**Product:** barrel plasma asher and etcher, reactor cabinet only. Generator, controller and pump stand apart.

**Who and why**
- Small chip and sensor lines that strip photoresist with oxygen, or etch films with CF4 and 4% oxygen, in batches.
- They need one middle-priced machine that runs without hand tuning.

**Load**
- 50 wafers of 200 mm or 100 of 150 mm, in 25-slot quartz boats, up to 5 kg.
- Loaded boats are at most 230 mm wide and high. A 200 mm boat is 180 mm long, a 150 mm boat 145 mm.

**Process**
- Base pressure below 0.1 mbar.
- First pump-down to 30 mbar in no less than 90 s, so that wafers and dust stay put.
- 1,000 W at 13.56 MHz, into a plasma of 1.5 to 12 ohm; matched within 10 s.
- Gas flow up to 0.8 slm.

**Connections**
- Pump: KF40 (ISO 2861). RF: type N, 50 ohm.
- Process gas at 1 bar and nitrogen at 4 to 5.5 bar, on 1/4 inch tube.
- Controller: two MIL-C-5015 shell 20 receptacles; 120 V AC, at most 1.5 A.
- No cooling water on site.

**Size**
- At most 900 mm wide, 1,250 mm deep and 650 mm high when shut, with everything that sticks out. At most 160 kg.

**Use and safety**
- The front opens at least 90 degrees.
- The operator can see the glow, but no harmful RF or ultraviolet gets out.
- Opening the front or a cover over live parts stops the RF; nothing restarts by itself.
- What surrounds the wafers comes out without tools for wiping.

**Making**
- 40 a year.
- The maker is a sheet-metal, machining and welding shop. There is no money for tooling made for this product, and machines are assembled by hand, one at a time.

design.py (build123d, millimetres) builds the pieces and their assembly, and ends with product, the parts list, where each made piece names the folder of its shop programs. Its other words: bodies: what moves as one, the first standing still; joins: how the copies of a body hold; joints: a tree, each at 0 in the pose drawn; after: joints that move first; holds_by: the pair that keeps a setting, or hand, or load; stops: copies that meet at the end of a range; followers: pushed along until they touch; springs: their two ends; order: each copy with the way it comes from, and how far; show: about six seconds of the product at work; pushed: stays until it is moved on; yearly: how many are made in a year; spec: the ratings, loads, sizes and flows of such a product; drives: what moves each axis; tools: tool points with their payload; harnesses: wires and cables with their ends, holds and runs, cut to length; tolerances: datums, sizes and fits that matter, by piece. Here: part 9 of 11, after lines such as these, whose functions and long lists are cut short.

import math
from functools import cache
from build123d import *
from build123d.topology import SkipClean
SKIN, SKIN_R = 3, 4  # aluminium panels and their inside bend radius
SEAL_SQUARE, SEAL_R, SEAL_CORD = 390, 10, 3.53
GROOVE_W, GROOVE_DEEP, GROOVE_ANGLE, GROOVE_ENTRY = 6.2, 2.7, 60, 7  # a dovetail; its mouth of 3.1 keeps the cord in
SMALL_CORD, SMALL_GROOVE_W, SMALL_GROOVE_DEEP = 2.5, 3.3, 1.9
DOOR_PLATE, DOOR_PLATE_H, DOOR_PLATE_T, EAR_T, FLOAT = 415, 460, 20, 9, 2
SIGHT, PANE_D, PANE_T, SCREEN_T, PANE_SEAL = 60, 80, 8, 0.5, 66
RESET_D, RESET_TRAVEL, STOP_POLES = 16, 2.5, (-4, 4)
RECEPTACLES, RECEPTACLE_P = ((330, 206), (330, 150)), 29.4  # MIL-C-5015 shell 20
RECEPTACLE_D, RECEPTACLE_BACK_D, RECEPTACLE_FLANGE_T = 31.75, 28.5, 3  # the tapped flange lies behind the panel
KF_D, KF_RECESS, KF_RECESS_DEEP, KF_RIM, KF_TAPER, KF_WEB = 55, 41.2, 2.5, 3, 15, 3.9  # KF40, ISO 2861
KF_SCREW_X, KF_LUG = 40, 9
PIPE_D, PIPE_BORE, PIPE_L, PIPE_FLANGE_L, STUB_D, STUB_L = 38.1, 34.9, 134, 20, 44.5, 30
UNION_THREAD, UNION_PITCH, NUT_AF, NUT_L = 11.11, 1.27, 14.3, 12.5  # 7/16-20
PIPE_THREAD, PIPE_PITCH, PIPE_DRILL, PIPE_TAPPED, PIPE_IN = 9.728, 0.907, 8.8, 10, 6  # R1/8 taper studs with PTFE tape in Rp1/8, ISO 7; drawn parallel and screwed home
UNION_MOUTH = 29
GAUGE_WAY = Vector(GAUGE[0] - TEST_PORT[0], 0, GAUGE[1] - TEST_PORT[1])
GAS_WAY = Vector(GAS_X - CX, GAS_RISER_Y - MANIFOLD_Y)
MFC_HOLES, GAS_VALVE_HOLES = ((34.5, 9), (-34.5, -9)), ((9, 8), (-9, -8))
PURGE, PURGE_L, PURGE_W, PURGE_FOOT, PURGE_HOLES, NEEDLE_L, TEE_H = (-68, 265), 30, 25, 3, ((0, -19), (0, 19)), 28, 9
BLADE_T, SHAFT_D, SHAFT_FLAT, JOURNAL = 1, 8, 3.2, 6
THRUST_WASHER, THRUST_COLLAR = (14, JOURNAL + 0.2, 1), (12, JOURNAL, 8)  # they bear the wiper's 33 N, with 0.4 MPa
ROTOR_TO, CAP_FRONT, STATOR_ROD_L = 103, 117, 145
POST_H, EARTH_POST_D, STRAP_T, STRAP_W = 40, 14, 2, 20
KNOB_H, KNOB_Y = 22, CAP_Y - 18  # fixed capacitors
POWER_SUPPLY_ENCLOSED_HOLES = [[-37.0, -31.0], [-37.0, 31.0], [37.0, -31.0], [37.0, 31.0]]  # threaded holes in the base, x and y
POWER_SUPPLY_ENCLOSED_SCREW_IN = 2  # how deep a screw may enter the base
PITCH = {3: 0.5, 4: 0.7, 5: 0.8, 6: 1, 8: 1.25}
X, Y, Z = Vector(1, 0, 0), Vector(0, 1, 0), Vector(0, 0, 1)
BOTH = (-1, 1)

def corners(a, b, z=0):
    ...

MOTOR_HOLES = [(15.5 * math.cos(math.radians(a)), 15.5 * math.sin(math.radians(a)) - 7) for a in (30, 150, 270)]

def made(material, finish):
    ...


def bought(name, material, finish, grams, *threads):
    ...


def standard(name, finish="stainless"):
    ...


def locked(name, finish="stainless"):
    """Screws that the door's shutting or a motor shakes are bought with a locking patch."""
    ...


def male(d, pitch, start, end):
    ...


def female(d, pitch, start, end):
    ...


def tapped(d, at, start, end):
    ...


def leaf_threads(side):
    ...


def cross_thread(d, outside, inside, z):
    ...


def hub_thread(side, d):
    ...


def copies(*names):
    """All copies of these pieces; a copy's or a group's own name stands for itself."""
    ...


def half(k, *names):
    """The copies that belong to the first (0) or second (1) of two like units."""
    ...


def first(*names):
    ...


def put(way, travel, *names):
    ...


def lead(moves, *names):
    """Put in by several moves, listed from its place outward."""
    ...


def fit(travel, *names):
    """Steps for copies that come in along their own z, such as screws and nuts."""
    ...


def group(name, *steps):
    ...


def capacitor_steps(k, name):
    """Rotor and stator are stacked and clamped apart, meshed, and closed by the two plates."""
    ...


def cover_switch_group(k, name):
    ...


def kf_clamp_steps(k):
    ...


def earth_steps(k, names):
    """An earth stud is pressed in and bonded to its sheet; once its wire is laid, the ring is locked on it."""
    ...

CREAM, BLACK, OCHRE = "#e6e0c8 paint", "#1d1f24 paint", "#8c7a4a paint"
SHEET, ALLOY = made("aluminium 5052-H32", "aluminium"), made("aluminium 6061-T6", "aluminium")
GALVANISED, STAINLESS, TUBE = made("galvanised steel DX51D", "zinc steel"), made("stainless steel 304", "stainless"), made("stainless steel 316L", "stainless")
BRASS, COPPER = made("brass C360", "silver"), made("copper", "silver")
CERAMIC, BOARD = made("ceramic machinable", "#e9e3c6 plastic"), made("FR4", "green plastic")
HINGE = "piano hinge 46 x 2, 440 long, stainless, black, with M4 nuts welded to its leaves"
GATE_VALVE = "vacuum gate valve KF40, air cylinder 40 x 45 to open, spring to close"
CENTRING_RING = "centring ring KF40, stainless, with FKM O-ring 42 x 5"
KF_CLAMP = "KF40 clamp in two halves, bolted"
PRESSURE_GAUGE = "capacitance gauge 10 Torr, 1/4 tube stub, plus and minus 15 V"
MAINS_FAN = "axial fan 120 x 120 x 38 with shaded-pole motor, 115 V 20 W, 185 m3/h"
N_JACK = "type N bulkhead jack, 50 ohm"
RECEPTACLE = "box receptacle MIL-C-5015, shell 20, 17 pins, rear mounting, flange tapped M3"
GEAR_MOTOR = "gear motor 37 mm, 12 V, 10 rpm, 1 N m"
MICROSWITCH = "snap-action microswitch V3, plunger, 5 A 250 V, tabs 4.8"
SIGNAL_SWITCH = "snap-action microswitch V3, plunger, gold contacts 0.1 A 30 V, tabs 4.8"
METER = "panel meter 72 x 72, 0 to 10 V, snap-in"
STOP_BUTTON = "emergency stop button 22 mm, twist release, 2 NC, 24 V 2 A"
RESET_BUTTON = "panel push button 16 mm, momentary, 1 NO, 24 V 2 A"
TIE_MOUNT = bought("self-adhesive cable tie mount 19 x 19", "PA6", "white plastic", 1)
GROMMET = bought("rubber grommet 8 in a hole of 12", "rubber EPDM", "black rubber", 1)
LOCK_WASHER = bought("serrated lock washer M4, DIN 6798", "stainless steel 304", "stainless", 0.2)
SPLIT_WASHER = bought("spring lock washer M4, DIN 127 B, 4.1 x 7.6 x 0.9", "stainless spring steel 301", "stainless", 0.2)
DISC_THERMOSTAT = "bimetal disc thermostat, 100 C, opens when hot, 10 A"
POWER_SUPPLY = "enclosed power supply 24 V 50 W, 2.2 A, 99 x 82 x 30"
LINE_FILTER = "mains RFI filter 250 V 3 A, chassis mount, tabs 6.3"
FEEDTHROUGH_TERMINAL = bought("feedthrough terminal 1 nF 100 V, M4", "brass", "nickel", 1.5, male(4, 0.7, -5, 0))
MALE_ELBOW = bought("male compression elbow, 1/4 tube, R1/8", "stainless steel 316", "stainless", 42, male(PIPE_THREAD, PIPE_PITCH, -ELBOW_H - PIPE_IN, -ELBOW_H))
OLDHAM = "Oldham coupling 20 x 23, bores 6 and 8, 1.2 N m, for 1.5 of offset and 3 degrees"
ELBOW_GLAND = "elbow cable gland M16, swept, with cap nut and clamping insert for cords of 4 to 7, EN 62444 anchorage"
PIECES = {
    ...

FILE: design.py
    "Lid switch pad": standard("FOOT 10x5", "black rubber"),
    "Tie bar": ALLOY,
    "Rear tie screw": standard("ISO7380 M4x10"),
    "Front tie screw": standard("ISO7380 M4x10", "blackened steel"),
    "Partition": SHEET,
    "Partition nut": standard("CLINCH M4"),
    "Partition foot screw": standard("ISO4017 M5x10"),
    "Partition foot nut": standard("CLINCH M5"),
    "Partition front screw": standard("ISO7380 M4x10"),
    "Air baffle": SHEET,
    "Baffle screw": standard("ISO7380 M4x8"),
    "Baffle grommet": bought("rubber grommet 8 in a hole of 12, panel 2", "rubber EPDM", "black rubber", 0.8),
    "Saddle plug": bought("sealing foam block 52 x 48 x 20, closed-cell, self-adhesive", "EPDM foam", "black rubber", 6),
    "Lid gasket": bought("RF gasket 10 x 3, knitted wire over silicone foam, self-adhesive", "silicone foam", "nickel", 5),
    "Lid standoff": standard("STANDOFF M3x5"),
    "Chamber floor": ALLOY,
    "Chamber roof": ALLOY,
    "Chamber side": ALLOY,
    "Chamber rear wall": ALLOY,
    "Chamber flange": ALLOY,
    "Chamber foot bar": ALLOY,
    "Chamber screw": standard("ISO4762 M6x25"),
    "Chamber nut": standard("CLINCH M6"),
    "Exhaust stub": ALLOY,
    "Gas manifold": ALLOY,
    "Door seal": bought("O-ring 481.4 x 3.53, FKM", "rubber FKM", "black rubber", 28),
    "Floor plug": bought("collared screw plug M8 x 8, stainless", "stainless steel 304", "stainless", 10, male(8, 1.25, -8, 0)),
    "Floor plug seal": bought("bonded seal M8, FKM", "stainless steel 304", "stainless", 1),
    "Thermostat": bought(DISC_THERMOSTAT, "phenolic", "black plastic", 2.4),
    "Thermostat cap": bought(DISC_THERMOSTAT, "aluminium", "aluminium", 0.8),
    "Thermostat bracket": bought(DISC_THERMOSTAT, "zinc steel", "zinc steel", 1.5),
    "Thermostat tabs": bought(DISC_THERMOSTAT, "tinned brass", "tin", 1.4),
    "Thermostat screw": standard("ISO7045 M3x6"),
    "Outer feedthrough bush": made("PTFE", "white plastic"),
    "Inner feedthrough bush": CERAMIC,
    "Feedthrough rod": ALLOY,
    "Feedthrough seal": bought("O-ring 18 x 2.5, FKM", "rubber FKM", "black rubber", 0.6),
    "Feedthrough washer": bought("wide washer 8.4 x 24 x 2, ISO 7093", "stainless steel 304", "stainless", 6.3),
    "Feedthrough disc spring": bought("disc spring 16 x 8.2 x 0.9, 1.25 high, DIN 2093 A, stainless", "stainless spring steel 301", "stainless", 1),
    "Tunnel link": made("aluminium 5052-H32", "nickel"),
    "Tunnel link washer": standard("ISO7089 M8"),
    "Contact jaw": made("beryllium copper", "nickel") | {"flexible": True},
    "Jaw screw": standard("ISO7045 M3x8"),
    "Jaw spring washer": bought("spring lock washer M3, DIN 127 B, 3.1 x 6.2 x 0.8", "stainless spring steel 301", "stainless", 0.13),
    "Jaw nut": standard("ISO4032 M3"),
    "Feedthrough nut": standard("ISO4032 M8"),
    "Tunnel wall": SHEET,
    "Tunnel rim": SHEET,
    "Tunnel foot": CERAMIC,
    "Tunnel side standoff": CERAMIC,
    "Tunnel screw": bought("vented pan head screw M4 x 8, stainless", "stainless steel 304", "stainless", 1.5, male(4, PITCH[4], -8, 0)),
    "Contact tab": made("aluminium 5052-H32", "nickel"),
    "Tab spring washer": SPLIT_WASHER,
    "Tunnel link screw": standard("ISO7045 M4x8"),
    "Tunnel link nut": standard("CLINCH M4"),
    "Hinge fixed leaf": bought(HINGE, "stainless steel 304", BLACK, 236, *leaf_threads(-1)),
    "Hinge door leaf": bought(HINGE, "stainless steel 304", BLACK, 195, *leaf_threads(1)),
    "Hinge frame screw": locked("ISO7380 M4x8", "blackened steel"),
    "Hinge door screw": locked("ISO7380 M4x6", "blackened steel"),
    "Hinge block screw": locked("ISO7380 M4x25", "blackened steel"),
    "Door pan": made("steel DC01", BLACK),
    "Door cover": made("steel DC01", BLACK),
    "Door cover screw": locked("ISO7380 M4x6", "blackened steel"),
    "Door cover nut": standard("CLINCH M4"),
    "Door plate": ALLOY,
    "Door post nut": standard("CLINCH M5"),
    "Door post washer": bought("thick washer 5.3 x 15 x 2, DIN 7349", "stainless steel 304", "stainless", 2.4),
    "Door post": made("stainless steel 303", "stainless"),  # screwed in with thread lock; PFPE grease on its guide
    "Door spring": STAINLESS,
    "Window seal": bought("O-ring 66 x 2.5, FKM", "rubber FKM", "black rubber", 2),
    "Window shim": bought("PTFE shim ring 80 x 74 x 0.1", "PTFE", "white plastic", 0.16),
    "Window": made("quartz glass", "clear"),
    "Window screen": STAINLESS,
    "Window shield": made("PC", "clear"),
    "Window cushion": bought("flat gasket 80 x 66 x 2, silicone", "rubber silicone", "black rubber", 3.2),
    "Window ring": ALLOY,
    "Window screw": standard("ISO4762 M4x25"),
    "Door handle": STAINLESS,
    "Handle backing": GALVANISED,
    "Handle screw": locked("ISO4762 M5x12"),
    "Door magnet": bought("pot magnet 20 x 6, tapped M4, 60 N", "steel", "nickel", 14, female(4, 0.7, 0, 5)),
    "Door magnet screw": locked("ISO7380 M4x6"),
    "Strike plate": made("stainless steel 430", "stainless"),
    "Strike screw": locked("ISO7380 M4x10"),
    "Interlock pin": made("stainless steel 303", "stainless"),
    "Interlock pin washer": bought("thick washer 4.3 x 12 x 1.6, DIN 7349", "stainless steel 304", "stainless", 1.2),
    "Interlock pin screw": locked("ISO7045 M4x12"),
    "Door stay": made("stainless spring steel 301", "stainless"),
    "Stay stop": made("mild steel S235", "zinc steel"),
    "Stay stop screw": locked("ISO7380 M5x12", "blackened steel"),
    "Stay bush": made("brass C360", "brass"),
    "Stay washer": standard("ISO7089 M8"),
    "Stay screw": locked("ISO4017 M8x25", "blackened steel"),
    "Stay block": ALLOY,
    "Stay block screw": locked("ISO7380 M4x10", "blackened steel"),
    "Gate valve body": bought(GATE_VALVE, "aluminium", "aluminium", 950),
    "Gate valve gate": bought(GATE_VALVE, "stainless steel 304", "stainless", 200),
    "Centring ring": bought(CENTRING_RING, "stainless steel 304", "stainless", 6),
    "Centring ring seal": bought(CENTRING_RING, "rubber FKM", "black rubber", 5.4),
    "KF clamp lower half": bought(KF_CLAMP, "aluminium", "aluminium", 38, *[{"male": False, "d": 5, "pitch": 0.8, "from": [s * KF_SCREW_X, 1, 0], "to": [s * KF_SCREW_X, KF_LUG, 0]} for s in BOTH]),
    "KF clamp upper half": bought(KF_CLAMP, "aluminium", "aluminium", 38),
    "KF clamp screw": standard("ISO4762 M5x20"),
    "Exhaust pipe": STAINLESS,
    "Exhaust flange": STAINLESS,
    "Collar half": SHEET,
    "Collar screw": standard("ISO7045 M4x16"),
    "Collar nut": standard("ISO4032 M4"),
    "Small retainer": made("steel DC01", OCHRE),
    "Large retainer": made("steel DC01", OCHRE),
    "Retainer screw": standard("ISO7045 M3x6"),
    "Bulkhead union": bought("bulkhead union body for 1/4 tube, 7/16-20", "brass", "brass", 30, male(UNION_THREAD, UNION_PITCH, 4 - UNION_MOUTH, 0), male(UNION_THREAD, UNION_PITCH, 6, 16)),
    "Union lock nut": bought("bulkhead lock nut 7/16-20", "brass", "brass", 5, female(UNION_THREAD, UNION_PITCH, 0, 5)),
    "Tube nut": bought("compression nut with ferrules for 1/4 tube", "brass", "brass", 9, female(UNION_THREAD, UNION_PITCH, 0, NUT_L - 4)),
    "Test port cap": bought("blanking cap for 1/4 tube fitting", "brass", "brass", 10, female(UNION_THREAD, UNION_PITCH, 0, NUT_L - 4)),
    "Union stub": made("copper", "copper"),  # soft enough for the union's brass ferrules
    "Port elbow": MALE_ELBOW,
    "Bypass connector": bought("male compression connector, 1/4 tube, R1/8", "stainless steel 316", "stainless", 30, male(PIPE_THREAD, PIPE_PITCH, -PIPE_IN, 0)),
    "Bypass valve": bought("solenoid poppet valve 2/2 for vacuum, orifice 4.5, 1/4 tube, 24 V DC 6 W, closed at rest", "stainless steel 316", "stainless", 280),
    "Gauge tee": bought("compression tee, 1/4 tube", "stainless steel 316", "stainless", 70),
    "Gauge tube": TUBE,
    "Gauge elbow": bought("compression elbow, 1/4 tube", "stainless steel 316", "stainless", 52),
    "Vacuum switch": bought("vacuum switch 20 Torr absolute, 1/4 tube stub, 24 V 1 A", "stainless steel 316", "stainless", 130),
    "Pressure gauge": bought(PRESSURE_GAUGE, "aluminium", "dark grey paint", 350),
    "Pressure gauge cap": bought(PRESSURE_GAUGE, "PBT", "black plastic", 35),
    "Pressure gauge terminals": bought(PRESSURE_GAUGE, "brass", "nickel", 15),
    "Gauge screw": standard("ISO7045 M3x10"),
    "Gauge clamp": ALLOY,
    "Gauge clamp screw": standard("ISO4762 M4x20"),
    "Purge valve": bought("solenoid valve 2/2 with foot, Rp1/8, 24 V DC 6 W, closed at rest", "brass", "brass", 220,
                          *[female(PIPE_THREAD, PIPE_PITCH, 0, 0) | {"from": [s * PURGE_L / 2, 0, PURGE_W / 2], "to": [s * (PURGE_L / 2 - 8), 0, PURGE_W / 2]} for s in BOTH]),
    "Purge valve screw": standard("ISO4762 M3x25"),
    "Needle valve": bought("needle valve, R1/8 male and Rp1/8 female, with locking knob", "brass", "brass", 70, male(PIPE_THREAD, PIPE_PITCH, -PIPE_IN, 0), female(PIPE_THREAD, PIPE_PITCH, NEEDLE_L, NEEDLE_L - 8)),
    "Purge tee": bought("male run compression tee, 1/4 tube, R1/8", "brass", "brass", 60, male(PIPE_THREAD, PIPE_PITCH, -TEE_H - PIPE_IN, -TEE_H)),
    "Pilot valve": bought("pneumatic solenoid valve 3/2, G1/8, 24 V DC 3 W, closed at rest, with push-in fittings", "aluminium", "aluminium", 125),
    "Valve spacer": bought("round spacer 8 x 3.2 x 15, steatite", "ceramic steatite", "white plastic", 1.7),
    "Pilot valve screw": standard("ISO4762 M3x40"),
    "Gas elbow": MALE_ELBOW,
    "Flow controller": bought("mass flow controller 1 slm O2, 1/4 tube, plus and minus 15 V 3 W", "stainless steel 316", "stainless", 700, *[tapped(4, hole, 0, 7) for hole in MFC_HOLES]),
    "Gas valve": bought("solenoid valve 2/2, 1/4 tube, 24 V DC 6 W on screw terminals, closed at rest, cleaned for oxygen", "stainless steel 316", "stainless", 280, *[tapped(4, hole, 0, 7) for hole in GAS_VALVE_HOLES]),
    "Gas filter": bought("inline gas filter, sintered 0.5 micron, 1/4 tube, cleaned for oxygen", "stainless steel 316", "stainless", 110),
    "Gas bracket": SHEET,
    "Gas bracket screw": standard("ISO7045 M4x8"),
    "Gas unit screw": standard("ISO7045 M4x8"),
    "Gas tube": TUBE,
    "Link tube": TUBE,
    "Fan guard": made("steel DC01", OCHRE),
    "Fan frame": bought(MAINS_FAN, "die-cast aluminium", "black paint", 341),
    "Fan rotor": bought(MAINS_FAN, "steel hub with pa6 blades", "black plastic", 209),
    "Fan screw": standard("ISO7380 M4x16"),
    "Fan lock washer": LOCK_WASHER,
    "Fan nut": standard("ISO4032 M4"),
    "Inner fan guard": bought("finger guard for a 120 mm fan", "steel", "nickel", 45),
    "Inner guard screw": standard("ISO7045 M4x12"),
    "Inner guard nut": standard("ISO4032 M4"),
    "Blanking plate": made("aluminium 5052-H32", "#8f8b7a paint"),
    "Blanking screw": standard("ISO7380 M4x8"),
    "Rating plate": made("aluminium 5052-H32", BLACK),
    "Probe bracket": STAINLESS,
    "Probe bracket screw": standard("ISO7045 M4x8"),
    "Probe terminal": FEEDTHROUGH_TERMINAL,
    "Temperature probe": bought("sheathed thermocouple probe, type K, in a sleeve", "stainless steel 316", "black rubber", 12),
    "Probe tie": bought("cable tie 3 x 100", "PA6", "white plastic", 0.3),
    "Probe band": bought("cable tie 3.5 x 100", "PA6", "white plastic", 0.3),
    "Directional coupler": bought("directional coupler 13.56 MHz, 1.5 kW, three type N ports", "brass", "brass", 210),
    "Coupler screw": standard("ISO4762 M3x30", "blackened steel"),
    "RF jack washer": bought("conductive sealing washer for type N jack", "stainless steel 304", "blackened steel", 2),
    "RF jack": bought(N_JACK, "brass", "nickel", 30, male(15.88, 1.058, -12, 16.5)),
    "RF jack insulator": bought(N_JACK, "PTFE", "white plastic", 3),
    "RF jack contact": bought(N_JACK, "brass", "brass", 2),
    "RF jack nut": bought("panel nut 5/8-24", "brass", "nickel", 3, female(15.88, 1.058, 0, 3)),
    "Match panel screw": standard("ISO4762 M3x8", "blackened steel"),
    "Match panel nut": standard("CLINCH M3"),
    "Receptacle shell": bought(RECEPTACLE, "aluminium", "#45432f paint", 28, *[tapped(3, hole, -SKIN, -SKIN - RECEPTACLE_FLANGE_T) for hole in corners(RECEPTACLE_P, RECEPTACLE_P)]),
    "Receptacle insert": bought(RECEPTACLE, "PBT", "#0e1f38 plastic", 20),
    "Receptacle screw": standard("ISO7045 M3x6"),
    "Receptacle boot": bought("heat-shrink boot for shell 20, straight, 55 long, tail shrinks to 4.5, adhesive-lined, 600 V", "TPE", "black rubber", 4),
    "Supply box": made("aluminium 5052-H32", "#d8d8d2 paint"),
    "Supply box screw": standard("ISO7380 M4x8"),
    "Supply box face screw": standard("ISO7045 M3x6"),
    "Gauge board standoff": bought("hexagon standoff M3 x 10, tapped through", "brass", "nickel", 1.3, female(3, 0.5, 0, 10)),
    "Gauge supply board": BOARD,
    "Gauge board screw": standard("ISO7045 M3x6"),
    "Supply terminal": FEEDTHROUGH_TERMINAL,
    "Supply terminal nut": standard("ISO4035 M4", "brass"),
    "Mains inlet": bought("IEC inlet C14, snap-in, 250 V 10 A", "PA6", "black plastic", 9),
    "Angled plug": bought("IEC plug C13, angled, 250 V 10 A", "PVC", "black plastic", 28),
    "Grommet": GROMMET,
    "Cord elbow": bought(ELBOW_GLAND, "zinc", "nickel", 28, male(16, 1.5, -9, 0)),
    "Cord elbow insert": bought(ELBOW_GLAND, "rubber NBR", "black rubber", 0.5),
    "Cord elbow nut": bought("gland lock nut M16 x 1.5", "brass", "nickel", 3, female(16, 1.5, 0, 3)),
    "Cord mount": TIE_MOUNT,
    "Capacitor end plate": made("PPS-GF40", "#c4ad84 plastic"),  # stiff, and low in RF loss: it stands between rotor and stator
    "Capacitor bush": bought("sintered bronze bush 6 x 10 x 8", "sintered bronze", "bronze", 2.7),
    "Capacitor screw": standard("ISO7045 M4x12"),
    "Rotor shaft": BRASS,
    "Slip ring": BRASS,
    "Rotor blade": SHEET,
    "Tune rotor blade": SHEET,
    "Short rotor spacer": ALLOY,
    "Rotor spacer": ALLOY,
    "Rotor nut": standard("ISO4035 M8", "brass"),
    "Thrust washer": bought("sintered bronze thrust washer 6.2 x 14 x 1, oiled", "sintered bronze", "bronze", 0.8),
    "Thrust collar": bought("shaft collar 6 x 12 x 8, DIN 705 A, stainless", "stainless steel 303", "stainless", 5, cross_thread(4, *THRUST_COLLAR[:2], THRUST_COLLAR[2] / 2)),
    "Thrust collar screw": locked("ISO4026 M4x4"),
    "Stator blade": SHEET,
    "Tune stator blade": SHEET,
    "Short stator spacer": ALLOY,
    "Stator spacer": ALLOY,
    "Stator rod": standard(f"ROD M5x{STATOR_ROD_L}", "brass"),
    "Stack rear nut": standard("ISO4032 M5", "brass"),
    "Stack front nut": standard("ISO4032 M5", "brass"),
    "Rear setting nut": standard("ISO4032 M5", "brass"),
    "Front setting nut": standard("ISO4032 M5", "brass"),
    "Stator rear nut": standard("ISO4032 M5", "brass"),
    "Stator front nut": standard("ISO4032 M5", "brass"),
    "Wiper": made("beryllium copper", "silver") | {"flexible": True},
    "Wiper screw": standard("ISO7045 M3x8", "brass"),
    "Oldham rotor hub": bought(OLDHAM, "aluminium", "aluminium", 5.5, hub_thread(-1, SHAFT_D)),
    "Oldham disc": bought(OLDHAM, "acetal (POM)", "black plastic", 3),
    "Oldham drive hub": bought(OLDHAM, "aluminium", "aluminium", 6, hub_thread(1, JOURNAL)),
    "Coupling": made("PEEK", "#b9a98c plastic"),
    "Shaft set screw": locked("ISO4026 M3x5"),
    "Limit cam": made("acetal (POM)", "white plastic"),
    "Coupling set screw": locked("ISO4026 M3x8"),
    "Gear motor": bought(GEAR_MOTOR, "steel", "zinc steel", 163, *[tapped(3, hole, 0, -3.6) for hole in MOTOR_HOLES]),
    "Gear motor shaft": bought(GEAR_MOTOR, "steel", "steel", 7),
    "Motor bracket": SHEET,
    "Motor screw": locked("ISO7045 M3x6"),
    "Motor bracket screw": locked("ISO7045 M4x8"),
    "Limit switch": bought(SIGNAL_SWITCH, "PBT", "black plastic", 6.1),
    "Limit switch plunger": bought(SIGNAL_SWITCH, "PBT", "red plastic", 0.1),
    "Limit switch screw": standard("ISO7045 M3x16"),
    "Coil standoff": bought("steatite pillar insulator 16 x 40, M4 both ends", "ceramic steatite", "white plastic", 21, female(4, 0.7, 0, 9), female(4, 0.7, POST_H, POST_H - 9)),
    "Earth post": BRASS,
    "Coil": COPPER,
    "Coil shim": bought("copper washer 4.3 x 12 x 1.5", "copper", "copper", 1.3),
    "Coil screw": standard("ISO7045 M4x12"),
    "Earth post screw": standard("ISO7045 M4x8"),
    "Fixed capacitor": bought("ceramic RF capacitor 100 pF, 5 kV, M4 both ends", "ceramic", "#b5482a paint", 30, female(4, 0.7, 0, 9), female(4, 0.7, KNOB_H, KNOB_H - 9)),
    "Post screw": standard("ISO7380 M4x10"),
    "Bus bar": COPPER,
    "Bus bar nut": standard("ISO4032 M5", "brass"),
    "Bus bar screw": standard("ISO7045 M4x8"),
    "Input rod": BRASS,
    "Input socket": bought("sprung contact socket 5 x 10 for a pin of 3, silvered, 35 A", "beryllium copper", "silver", 1),
    "Input rod screw": standard("ISO7045 M4x8"),
    "Output strap": COPPER,
    "Output strap screw": standard("ISO7045 M4x8"),
    "Strap duct": SHEET,
    "Strap duct screw": standard("ISO7045 M4x8"),
    "Duct wall screw": standard("ISO7380 M4x8"),
    "Duct closing plate": SHEET,
    "Closing plate screw": standard("ISO7380 M4x8"),
    "Closing plate nut": standard("CLINCH M4"),
    "Duct brim screw": standard("ISO7045 M4x8"),
    "Duct gasket": bought("RF gasket 10 x 3, 118 long, knitted wire over silicone foam, self-adhesive", "silicone foam", "nickel", 2.7),
    "Detector bracket": SHEET,
    "Detector bracket screw": standard("ISO7380 M4x8"),
    "Detector standoff": standard("STANDOFF M3x10"),
    "Detector board": BOARD,
    "Current transformer": bought("ferrite toroid 22 x 12 x 7, wound with 30 turns, 100 uH", "ferrite NiZn", "copper", 8),
    "Detector board screw": standard("ISO4762 M3x8", "blackened steel"),
    "Match rear wall": SHEET,
    "Match front wall": SHEET,
    "Match wall screw": standard("ISO7380 M4x8"),
    "Match wall nut": standard("CLINCH M4"),
    "Match cover": SHEET,
    "Match cover screw": standard("ISO7380 M4x8"),
    "Match lid screw": standard("ISO7380 M4x10"),
    "Servo standoff": standard("STANDOFF M3x10"),
    "Servo board": BOARD,
    "Servo board screw": standard("ISO7045 M3x6"),
    "Power supply": bought(POWER_SUPPLY, "aluminium", "aluminium", 230, *[tapped(3, hole, 0, POWER_SUPPLY_ENCLOSED_SCREW_IN) for hole in POWER_SUPPLY_ENCLOSED_HOLES]),
    "Power supply terminal cover": bought(POWER_SUPPLY, "pc", "clear", 1.5),
    "Power supply washer": standard("ISO7089 M3"),
    "Power supply screw": standard("ISO7045 M3x5"),
    "Mains filter": bought(LINE_FILTER, "steel", "tin", 61),
    "Mains filter terminals": bought(LINE_FILTER, "PA6", "black plastic", 1),
    "Mains filter screw": standard("ISO7380 M4x6"),
    "DIN rail": bought("top-hat rail TS35 x 7.5, 200 long", "steel", "zinc steel", 68),
    "DIN rail screw": standard("ISO7380 M4x6"),
    "Circuit breaker": bought("circuit breaker 2-pole C2 230 V, rail clip", "PA6", "light grey plastic", 200),
    "Contactor": bought("contactor 3-pole 9 A, coil 24 V DC, rail clip", "PA6", "dark grey plastic", 130),
    "Rail terminal": bought("rail terminal 2.5 mm2 24 A, rail clip", "PA6", "grey plastic", 7.3),
    "Terminal bridge": bought("plug-in terminal bridge, 2 poles", "copper", "red plastic", 1.2),
    "Rail end clamp": bought("end clamp for TS35, rail clip", "PA6", "grey plastic", 4),
    "Partition grommet": GROMMET,
    "Valve grommet": bought("rubber grommet 12 in a hole of 16", "rubber EPDM", "black rubber", 1.2),
    "Cable bush": bought("snap-in strain relief bush for a cable of 5, hole 9, panel 3", "PA6", "black plastic", 0.5),
    "Signal clip": bought("P-clip 5 mm, band 10 wide, bare tinned steel, M4", "steel", "tin", 2.3),
    "Control clip": bought("P-clip 6 mm, band 10 wide, bare tinned steel, M4", "steel", "tin", 2.5),
    "Clip screw": standard("ISO7380 M4x8"),
    "Bracket tie mount": TIE_MOUNT,
    "Wall back tie mount": TIE_MOUNT,
    "Front tie mount": TIE_MOUNT,
    "Rear tie mount": TIE_MOUNT,
    "Base tie mount": TIE_MOUNT,
    "Saddle tie mount": TIE_MOUNT,
    "Wall tie mount": TIE_MOUNT,
    "Cover tie mount": TIE_MOUNT,
    "Earth stud": standard("STUD M4x16"),
    "Earth lock washer": LOCK_WASHER,
    "Earth nut": standard("ISO4032 M4"),
    "Earth spring washer": SPLIT_WASHER,
    "Earth lug nut": standard("ISO4032 M4"),
    "Interlock switch": bought(MICROSWITCH, "PBT", "black plastic", 6.1),
    "Interlock switch plunger": bought(MICROSWITCH, "PBT", "red plastic", 0.1),
    "Interlock switch screw": locked("ISO7045 M3x20"),
    "Switch nut plate": SHEET,
    "Switch bracket": SHEET,
    "Switch bracket screw": locked("ISO7045 M4x8"),
    "Switch bracket nut": standard("CLINCH M4"),
    "Cover switch screw": standard("ISO7045 M3x16"),
    "Cover switch pad": standard("FOOT 10x5", "black rubber"),
    "Pressure meter": bought(METER, "PC", "black plastic", 110),
    "Pressure meter dial": bought(METER, "aluminium", "white paint", 6),
    "Pilot lamp": bought("panel indicator lamp 12 mm, LED, 24 V DC, amber", "PC", "#e8a020 plastic", 12, male(12, 1, -22, 0)),
    "Pilot lamp nut": bought("panel nut M12 x 1", "brass", "nickel", 1.7, female(12, 1, 0, 2.5)),
    "Stop button body": bought(STOP_BUTTON, "PA6", "yellow plastic", 42, male(22, 1.5, -14, 0)),
    "Stop button head": bought(STOP_BUTTON, "PA6", "red plastic", 14),
    "Stop button nut": bought("panel nut M22 x 1.5", "PA6", "black plastic", 4, female(22, 1.5, 0, 6)),
    "Reset button body": bought(RESET_BUTTON, "stainless steel 304", "stainless", 13, male(RESET_D, 1, -15, 0)),
    "Reset button head": bought(RESET_BUTTON, "stainless steel 304", "stainless", 2),
    "Reset button nut": bought("panel nut M16 x 1", "brass", "nickel", 2, female(RESET_D, 1, 0, 3)),
}
for piece, entry in PIECES.items():
    if "bought" not in entry:
        PIECES[piece] = {"folder": piece.lower().replace(" ", "_")} | entry

ROTORS = ("load", "tune")
EARTH_BOND, EARTH_LUG = ("Earth stud", "Earth lock washer", "Earth nut"), ("Earth spring washer", "Earth lug nut")
OLDHAM_PARTS = ("Oldham rotor hub", "Oldham disc", "Oldham drive hub")
ROTOR_SPACERS, STATOR_SPACERS = ("Short rotor spacer", "Rotor spacer"), ("Short stator spacer", "Stator spacer")
ROTOR_BLADES, STATOR_BLADES = ("Rotor blade", "Tune rotor blade"), ("Stator blade", "Tune stator blade")
ROTOR = ("Rotor shaft", "Slip ring", "Rotor nut", "Thrust collar", "Thrust collar screw", *OLDHAM_PARTS, "Coupling", "Shaft set screw", "Limit cam", "Coupling set screw", "Gear motor shaft")
LIMITS = [f"{rotor} {end} limit" for rotor in ROTORS for end in ("least", "most")]
INTERLOCKS = ("lower door switch", "upper door switch")  # the covers' switches move only when these are unscrewed, and have no joint
FLOATING = ("Door plate", "Window seal", "Window shim", "Window", "Window screen", "Window shield", "Window cushion", "Window ring", "Window screw")
SHELL = ("Chamber floor", "Chamber roof", "Chamber side")
KF_LAND = (KF_D + KF_RECESS) / 4
SEAL_FACES = {"Chamber flange": [(SEAL_SQUARE / 2, 0, -GROOVE_DEEP)], "Exhaust stub": [(KF_LAND, 0, STUB_L)], "Exhaust flange": [(KF_LAND, 0, 0)],
              "Door plate": [(SEAL_SQUARE / 2, 0, 0), ((PANE_SEAL + SMALL_GROOVE_W) / 2, 0, DOOR_PLATE_T - SMALL_GROOVE_DEEP)]}

ORDER = [
    group("base", first("Base"), *fit(15, "Foot nut", "Deck nut", "Base nut"), put(-Z, 25, "Filter standoff"), *fit(20, "Foot")),
    first("@base"), *[put(Z, 20, name) for name in ("Air filter", "Filter frame", "Filter screw")],
    *[step for k in (0, 1) for step in (
        group(f"saddle {k + 1}", first(*half(k, "Saddle")), *fit(60, *half(k, "Chamber nut", "Partition foot nut", "Saddle plug"))), put(Z, 30, f"@saddle {k + 1}"))],
    group("stay", first("Stay stop"), lead([X * 7 - Y * 24, -Y * 25], "Door stay")), put(Z, 30, "@stay"),
    *fit(70, "Saddle screw", "Stay stop screw", "Base tie mount"),
    group("baffle", first("Air baffle"), *fit(20, "Baffle grommet")), put(Z, 70, "@baffle"), *fit(70, "Baffle screw"),

    group("chamber", first("Chamber floor"), put(Z, 30, "Chamber side"), put(Z, 30, "Chamber roof"),
          put(-Y, 30, "Chamber rear wall"), put(Y, 30, "Chamber flange"), *fit(30, "Exhaust stub", "Gas manifold"), put(-Z, 30, "Chamber foot bar"),
          *fit(30, "Floor plug seal"), *fit(30, "Floor plug")),
    put(Z, 100, "@chamber"), *fit(450, "Chamber screw"), put(Y, 20, "Door seal"), put(Z, 30, "Thermostat", "Thermostat cap", "Thermostat bracket", "Thermostat tabs"), *fit(30, "Thermostat screw"),
    group("feedthrough", first("Feedthrough rod"), put(Y, 80, "Feedthrough seal-2"), put(Y, 80, "Outer feedthrough bush"), put(Y, 80, "Feedthrough seal-1")),
    group("tunnel socket", first("Tunnel link"), *[step for name in ("Contact jaw", "Jaw screw", "Jaw spring washer", "Jaw nut") for step in fit(20, name)]),
    put(-Y, 100, "@feedthrough"), *[put(Y, 800, copy) for copy in copies(
        "Inner feedthrough bush", "Feedthrough washer", "Feedthrough disc spring", "Feedthrough nut-1", "@tunnel socket", "Tunnel link washer", "Feedthrough nut-2")],
    group("tunnel", first("Tunnel wall-1"), *fit(20, "Tunnel link nut"), put(-Z, 30, "Tunnel wall-2"),
          *fit(20, "Tunnel rim"), *fit(20, "Tunnel foot", "Tunnel side standoff"), *fit(20, "Tunnel screw", "Contact tab"),
          *fit(20, "Tab spring washer"), *fit(20, "Tunnel link screw")),
    put(Y, 740, "@tunnel"),

    put(-Y, 180, "Centring ring-1", "Centring ring seal-1"), put(-Y, 180, "Gate valve body", "Gate valve gate"), *kf_clamp_steps(0),
    group("exhaust pipe", first("Exhaust pipe"), put(-Y, 20, "Exhaust flange-1"), put(Y, 20, "Exhaust flange-2"), put(X, 20, "Link tube-2")),
    put(-Y, 180, "Centring ring-2", "Centring ring seal-2"), put(-Y, 180, "@exhaust pipe"), *kf_clamp_steps(1),
    put(X, 40, "Bypass valve"), *fit(180, "Port elbow-1", "Port elbow-2", "Bypass connector", "Valve spacer"),
    group("purge", first("Purge valve"), *fit(20, "Needle valve", "Port elbow-3"), *fit(20, "Purge tee")),
    put(-Y, 180, "@purge"), *fit(180, "Pilot valve"), *fit(180, "Pilot valve screw", "Purge valve screw"),
    group("gas train", first("Flow controller"), *[put(-Y, 20, name) for name in ("Link tube-3", "Gas valve", "Link tube-4", "Gas filter")],
          put(-X, 20, "Gas bracket"), *fit(40, "Gas unit screw", "Bracket tie mount")),
    *fit(40, "Gas elbow"), put(GAS_WAY.normalized(), 80, "Gas tube"), lead([-Y * 20, Z * 5, -X * 160], "@gas train"), lead([Z * 15, -X * 40], "Gas bracket screw"),
    cover_switch_group(0, "side switch"), put(Z, 30, "@side switch"), *fit(50, *half(0, "Switch bracket screw")),

    *capacitor_steps(0, "load"), *capacitor_steps(1, "tune"),
    group("detector board", first("Detector board"), *fit(20, "Current transformer")),
    group("detector", first("Detector bracket"), put(-Y, 40, "Detector standoff"), put(Y, 20, "@detector board"), *fit(20, "Detector board screw")),
    group("match rear", first("Match rear wall"), *fit(20, *half(0, "Match wall nut"), "Match panel nut")),
    cover_switch_group(1, "match switch"),
    group("match front", first("Match front wall"), *fit(20, *half(1, "Match wall nut"), "Switch bracket nut"), put(Y, 30, "@match switch"), *fit(50, *half(1, "Switch bracket screw"))),
    group("input rod", first("Input rod"), *fit(20, "Input socket")),
    group("closing plate", first("Duct closing plate"), *fit(30, "Closing plate nut", "Duct gasket")),
    group("partition", first("Partition"), *fit(20, "Partition nut"), put(-X, 25, "Servo standoff"), put(-Z, 20, "Lid standoff"), *earth_steps(0, EARTH_BOND), *earth_steps(1, EARTH_BOND),
          *fit(20, "Partition grommet", "Valve grommet", "Cable bush", "Wall back tie mount", "Lid gasket"),
          *fit(50, "Coil standoff", "Earth post", "Fixed capacitor"), *fit(20, "Post screw"),
          put(X, 130, "@load capacitor"), put(X, 130, "@tune capacitor"), *fit(20, "Capacitor screw"), put(-X, 30, "@closing plate"), *fit(20, "Closing plate screw"),
          put(-Y, 130, "Bus bar"), *fit(130, "Bus bar nut"), *fit(130, "Bus bar screw"), put(X, 140, "@detector"), *fit(140, "Detector bracket screw"),
          put(-Y, 130, "@input rod"), *fit(30, "Input rod screw"), put(X, 300, "Output strap"), *fit(100, "Coil shim"), put(X, 120, "Coil"), *fit(120, "Coil screw", "Earth post screw"),
          put(-Y, 40, "@match rear"), put(X, 150, "@match front"), *fit(150, "Match wall screw"),
          *[lead([Y * 30, X * 150], f"@{rotor} drive") for rotor in ROTORS], *fit(150, "Motor bracket screw", "Shaft set screw"),
          *fit(150, "Servo board", "DIN rail", "Signal clip", "Control clip"), put(X, 150, "Power supply", "Power supply terminal cover"), put(X, 150, "Mains filter", "Mains filter terminals"),
          *fit(20, "Power supply washer"), *fit(150, "Servo board screw", "Power supply screw", "DIN rail screw", "Mains filter screw", "Clip screw"),
          *[lead([-Y * reach, X * 150], name) for reach, name in (
              (186, "Circuit breaker"), (150, "Rail end clamp-1"), (145, "Rail terminal"), (90, "Rail end clamp-2"), (75, "Contactor"))], *fit(100, "Terminal bridge"),
          *[put(X, 150, *unit) for unit in zip(copies("Interlock switch")[:3], copies("Interlock switch plunger"))], *fit(20, "Switch nut plate"), *fit(150, "Interlock switch screw")),
    put(X, 420, "@partition"), *fit(30, "Partition foot screw"), *fit(160, "Output strap screw"),
    lead([-X * 5, -Y * 180], "Strap duct"), *fit(180, "Strap duct screw", "Duct brim screw"), *fit(30, "Duct wall screw"), *fit(500, "Wall tie mount", "Saddle tie mount"),
    *earth_steps(1, EARTH_LUG),

    group("front panel", first("Front panel"), *fit(15, "Front panel nut"), *fit(40, "Front tie mount"), put(Y, 60, "Pressure meter", "Pressure meter dial"), *fit(40, "Pilot lamp"),
          put(Y, 60, "Stop button body", "Stop button head"), put(Y, 60, "Reset button body", "Reset button head"), *fit(60, "Pilot lamp nut", "Stop button nut", "Reset button nut")),
    put(Y, 80, "@front panel"), *fit(20, "Front panel screw", "Partition front screw", "Strike plate"), *fit(20, "Strike screw"),
    put(-Y, 940, "Tie bar"), *fit(20, "Front tie screw"),
    group("gauge line", first("Gauge tee-1"), *fit(20, "Vacuum switch"), put(-Y, 20, "Union stub"),
          *[put(GAUGE_WAY.normalized(), 20, name) for name in ("Link tube-1", "Gauge tee-2", "Gauge tube", "Gauge elbow")]),
    group("rear panel", first("Rear panel"), *fit(15, "Rear panel nut"), *fit(40, "Fan guard", "Blanking plate", "Rating plate", "Cord mount", "Rear tie mount", "Grommet"),
          put(Y, 50, "Fan frame", "Fan rotor"), *fit(25, "Fan screw", "Blanking screw"),
          *[lead([Y * 12, X * (20 * s), Y * 40], *half(k, name)) for name in ("Fan lock washer", "Fan nut") for k, s in enumerate(BOTH)],
          *fit(20, "Inner fan guard"), *fit(20, "Inner guard screw"), *[lead([-Y * 9, X * (20 * s), Y * 40], *half(1 - k, "Inner guard nut")) for k, s in enumerate(BOTH)],
          *fit(40, "Bulkhead union", "Probe bracket"), put(-Y, 40, "Cord elbow", "Cord elbow insert"), *fit(50, "Small retainer", "Large retainer", "Union lock nut", "Cord elbow nut"),
          *fit(50, "Retainer screw", "Tube nut", "Test port cap", "Probe bracket screw", "Probe terminal"),
          *fit(30, "Temperature probe"), {"put": ["Probe tie-1", "Probe band-1"], "in_place": "tied"},
          *[put(Y, 40, *unit) for unit in zip(copies("Receptacle shell"), copies("Receptacle insert"))], *fit(40, "Receptacle screw"),
          *fit(50, "Gauge clamp"), *fit(20, "Gauge screw"), put(Y, 40, "@gauge line"), put(-Y, 100, "Pressure gauge", "Pressure gauge cap", "Pressure gauge terminals"),
          lead([Z * 25, Y * 100], "Gauge clamp screw")),
    lead([Z * 30, -Y * 90], "Collar half-1"), lead([-Z * 30, -Y * 90], "Collar half-2"),
    put(-Y, 130, "@rear panel"), lead([Z * 15, Y * 25, -X * 500], *copies("Rear panel screw")[:3]), lead([Z * 15, Y * 25, X * 200], "Rear panel screw-4"),
    *fit(100, "Rear tie screw", "Collar screw", "Match panel screw", "Directional coupler", "RF jack washer"),
    lead([Y * 10, -Z * 40, Y * 15, -X * 400], "Collar nut-1", "Collar nut-2"), lead([Y * 40, -X * 400], "Collar nut-3"),
    *fit(100, "Coupler screw"), lead([Y * 3, X * 22, Y * 25, X * 230], "RF jack nut"), put(-Y, 100, "RF jack", "RF jack insulator", "RF jack contact"),
    group("match cover", first("Match cover"), put(-X, 20, "Cover switch pad-2")),
    lead([X * 5, Y * 30, X * 280], "@match cover"), *fit(280, "Match cover screw"), lead([X * 15, Y * 30, X * 150], "Match lid screw"), *fit(150, "Cover tie mount"),
    group("gauge supply", first("Supply box"), *earth_steps(2, EARTH_BOND), *fit(60, "Gauge board standoff"), *fit(15, "Supply box face screw"),
          *fit(50, "Gauge supply board"), *fit(50, "Gauge board screw"), *fit(30, "Mains inlet", "Supply terminal"), lead([X * 15, Y * 40], "Supply terminal nut"),
          *earth_steps(2, EARTH_LUG)),
    put(-Y, 80, "@gauge supply"), *fit(80, "Supply box screw"), *fit(30, "Angled plug"),
    *fit(45, "Receptacle boot"), *earth_steps(0, EARTH_LUG),

    group("door plate", first("Door plate"), *[put(Y, 30, name) for name in FLOATING[1:]]),
    group("door cover", first("Door cover"), *fit(50, "Door handle", "Handle backing"), *fit(50, "Handle screw")),
    group("door", first("Door pan"), *fit(40, "Door cover nut", "Door post nut"), lead([Z * 3, Y * 50], "Stay block"), *fit(20, "Stay block screw"),
          put(-Y, 20, "Hinge fixed leaf", "Hinge door leaf"),
          *fit(45, "Interlock pin washer"), *fit(20, "Door magnet", "Interlock pin"), *fit(45, "Hinge door screw", "Hinge block screw", "Door magnet screw", "Interlock pin screw"),
          *fit(40, "Door post washer"), put(Y, 50, "@door plate"), *fit(40, "Door spring"), *fit(50, "Door post"), put(Y, 50, "@door cover"), *fit(15, "Door cover screw")),
    put(Z, 15, "Stay bush"), put(Y, 60, "@door"), lead([-Y * 35, -X * 60], "Hinge frame screw"), *fit(30, "Stay washer"), *fit(35, "Stay screw"),

    group("electrics side", first("Side panel-1"), *fit(15, *half(0, "Side panel nut")), put(-X, 20, "Cover switch pad-1")), put(X, 40, "@electrics side"),
    group("gas side", first("Side panel-2"), *fit(15, *half(1, "Side panel nut"))), put(-X, 40, "@gas side"),
    group("lid", first("Top cover"), put(-Z, 50, "Lid switch pad")),
    *fit(20, "Side screw"), put(Z, 60, "@lid"), *fit(20, "Lid screw", "Top cover screw"),
]
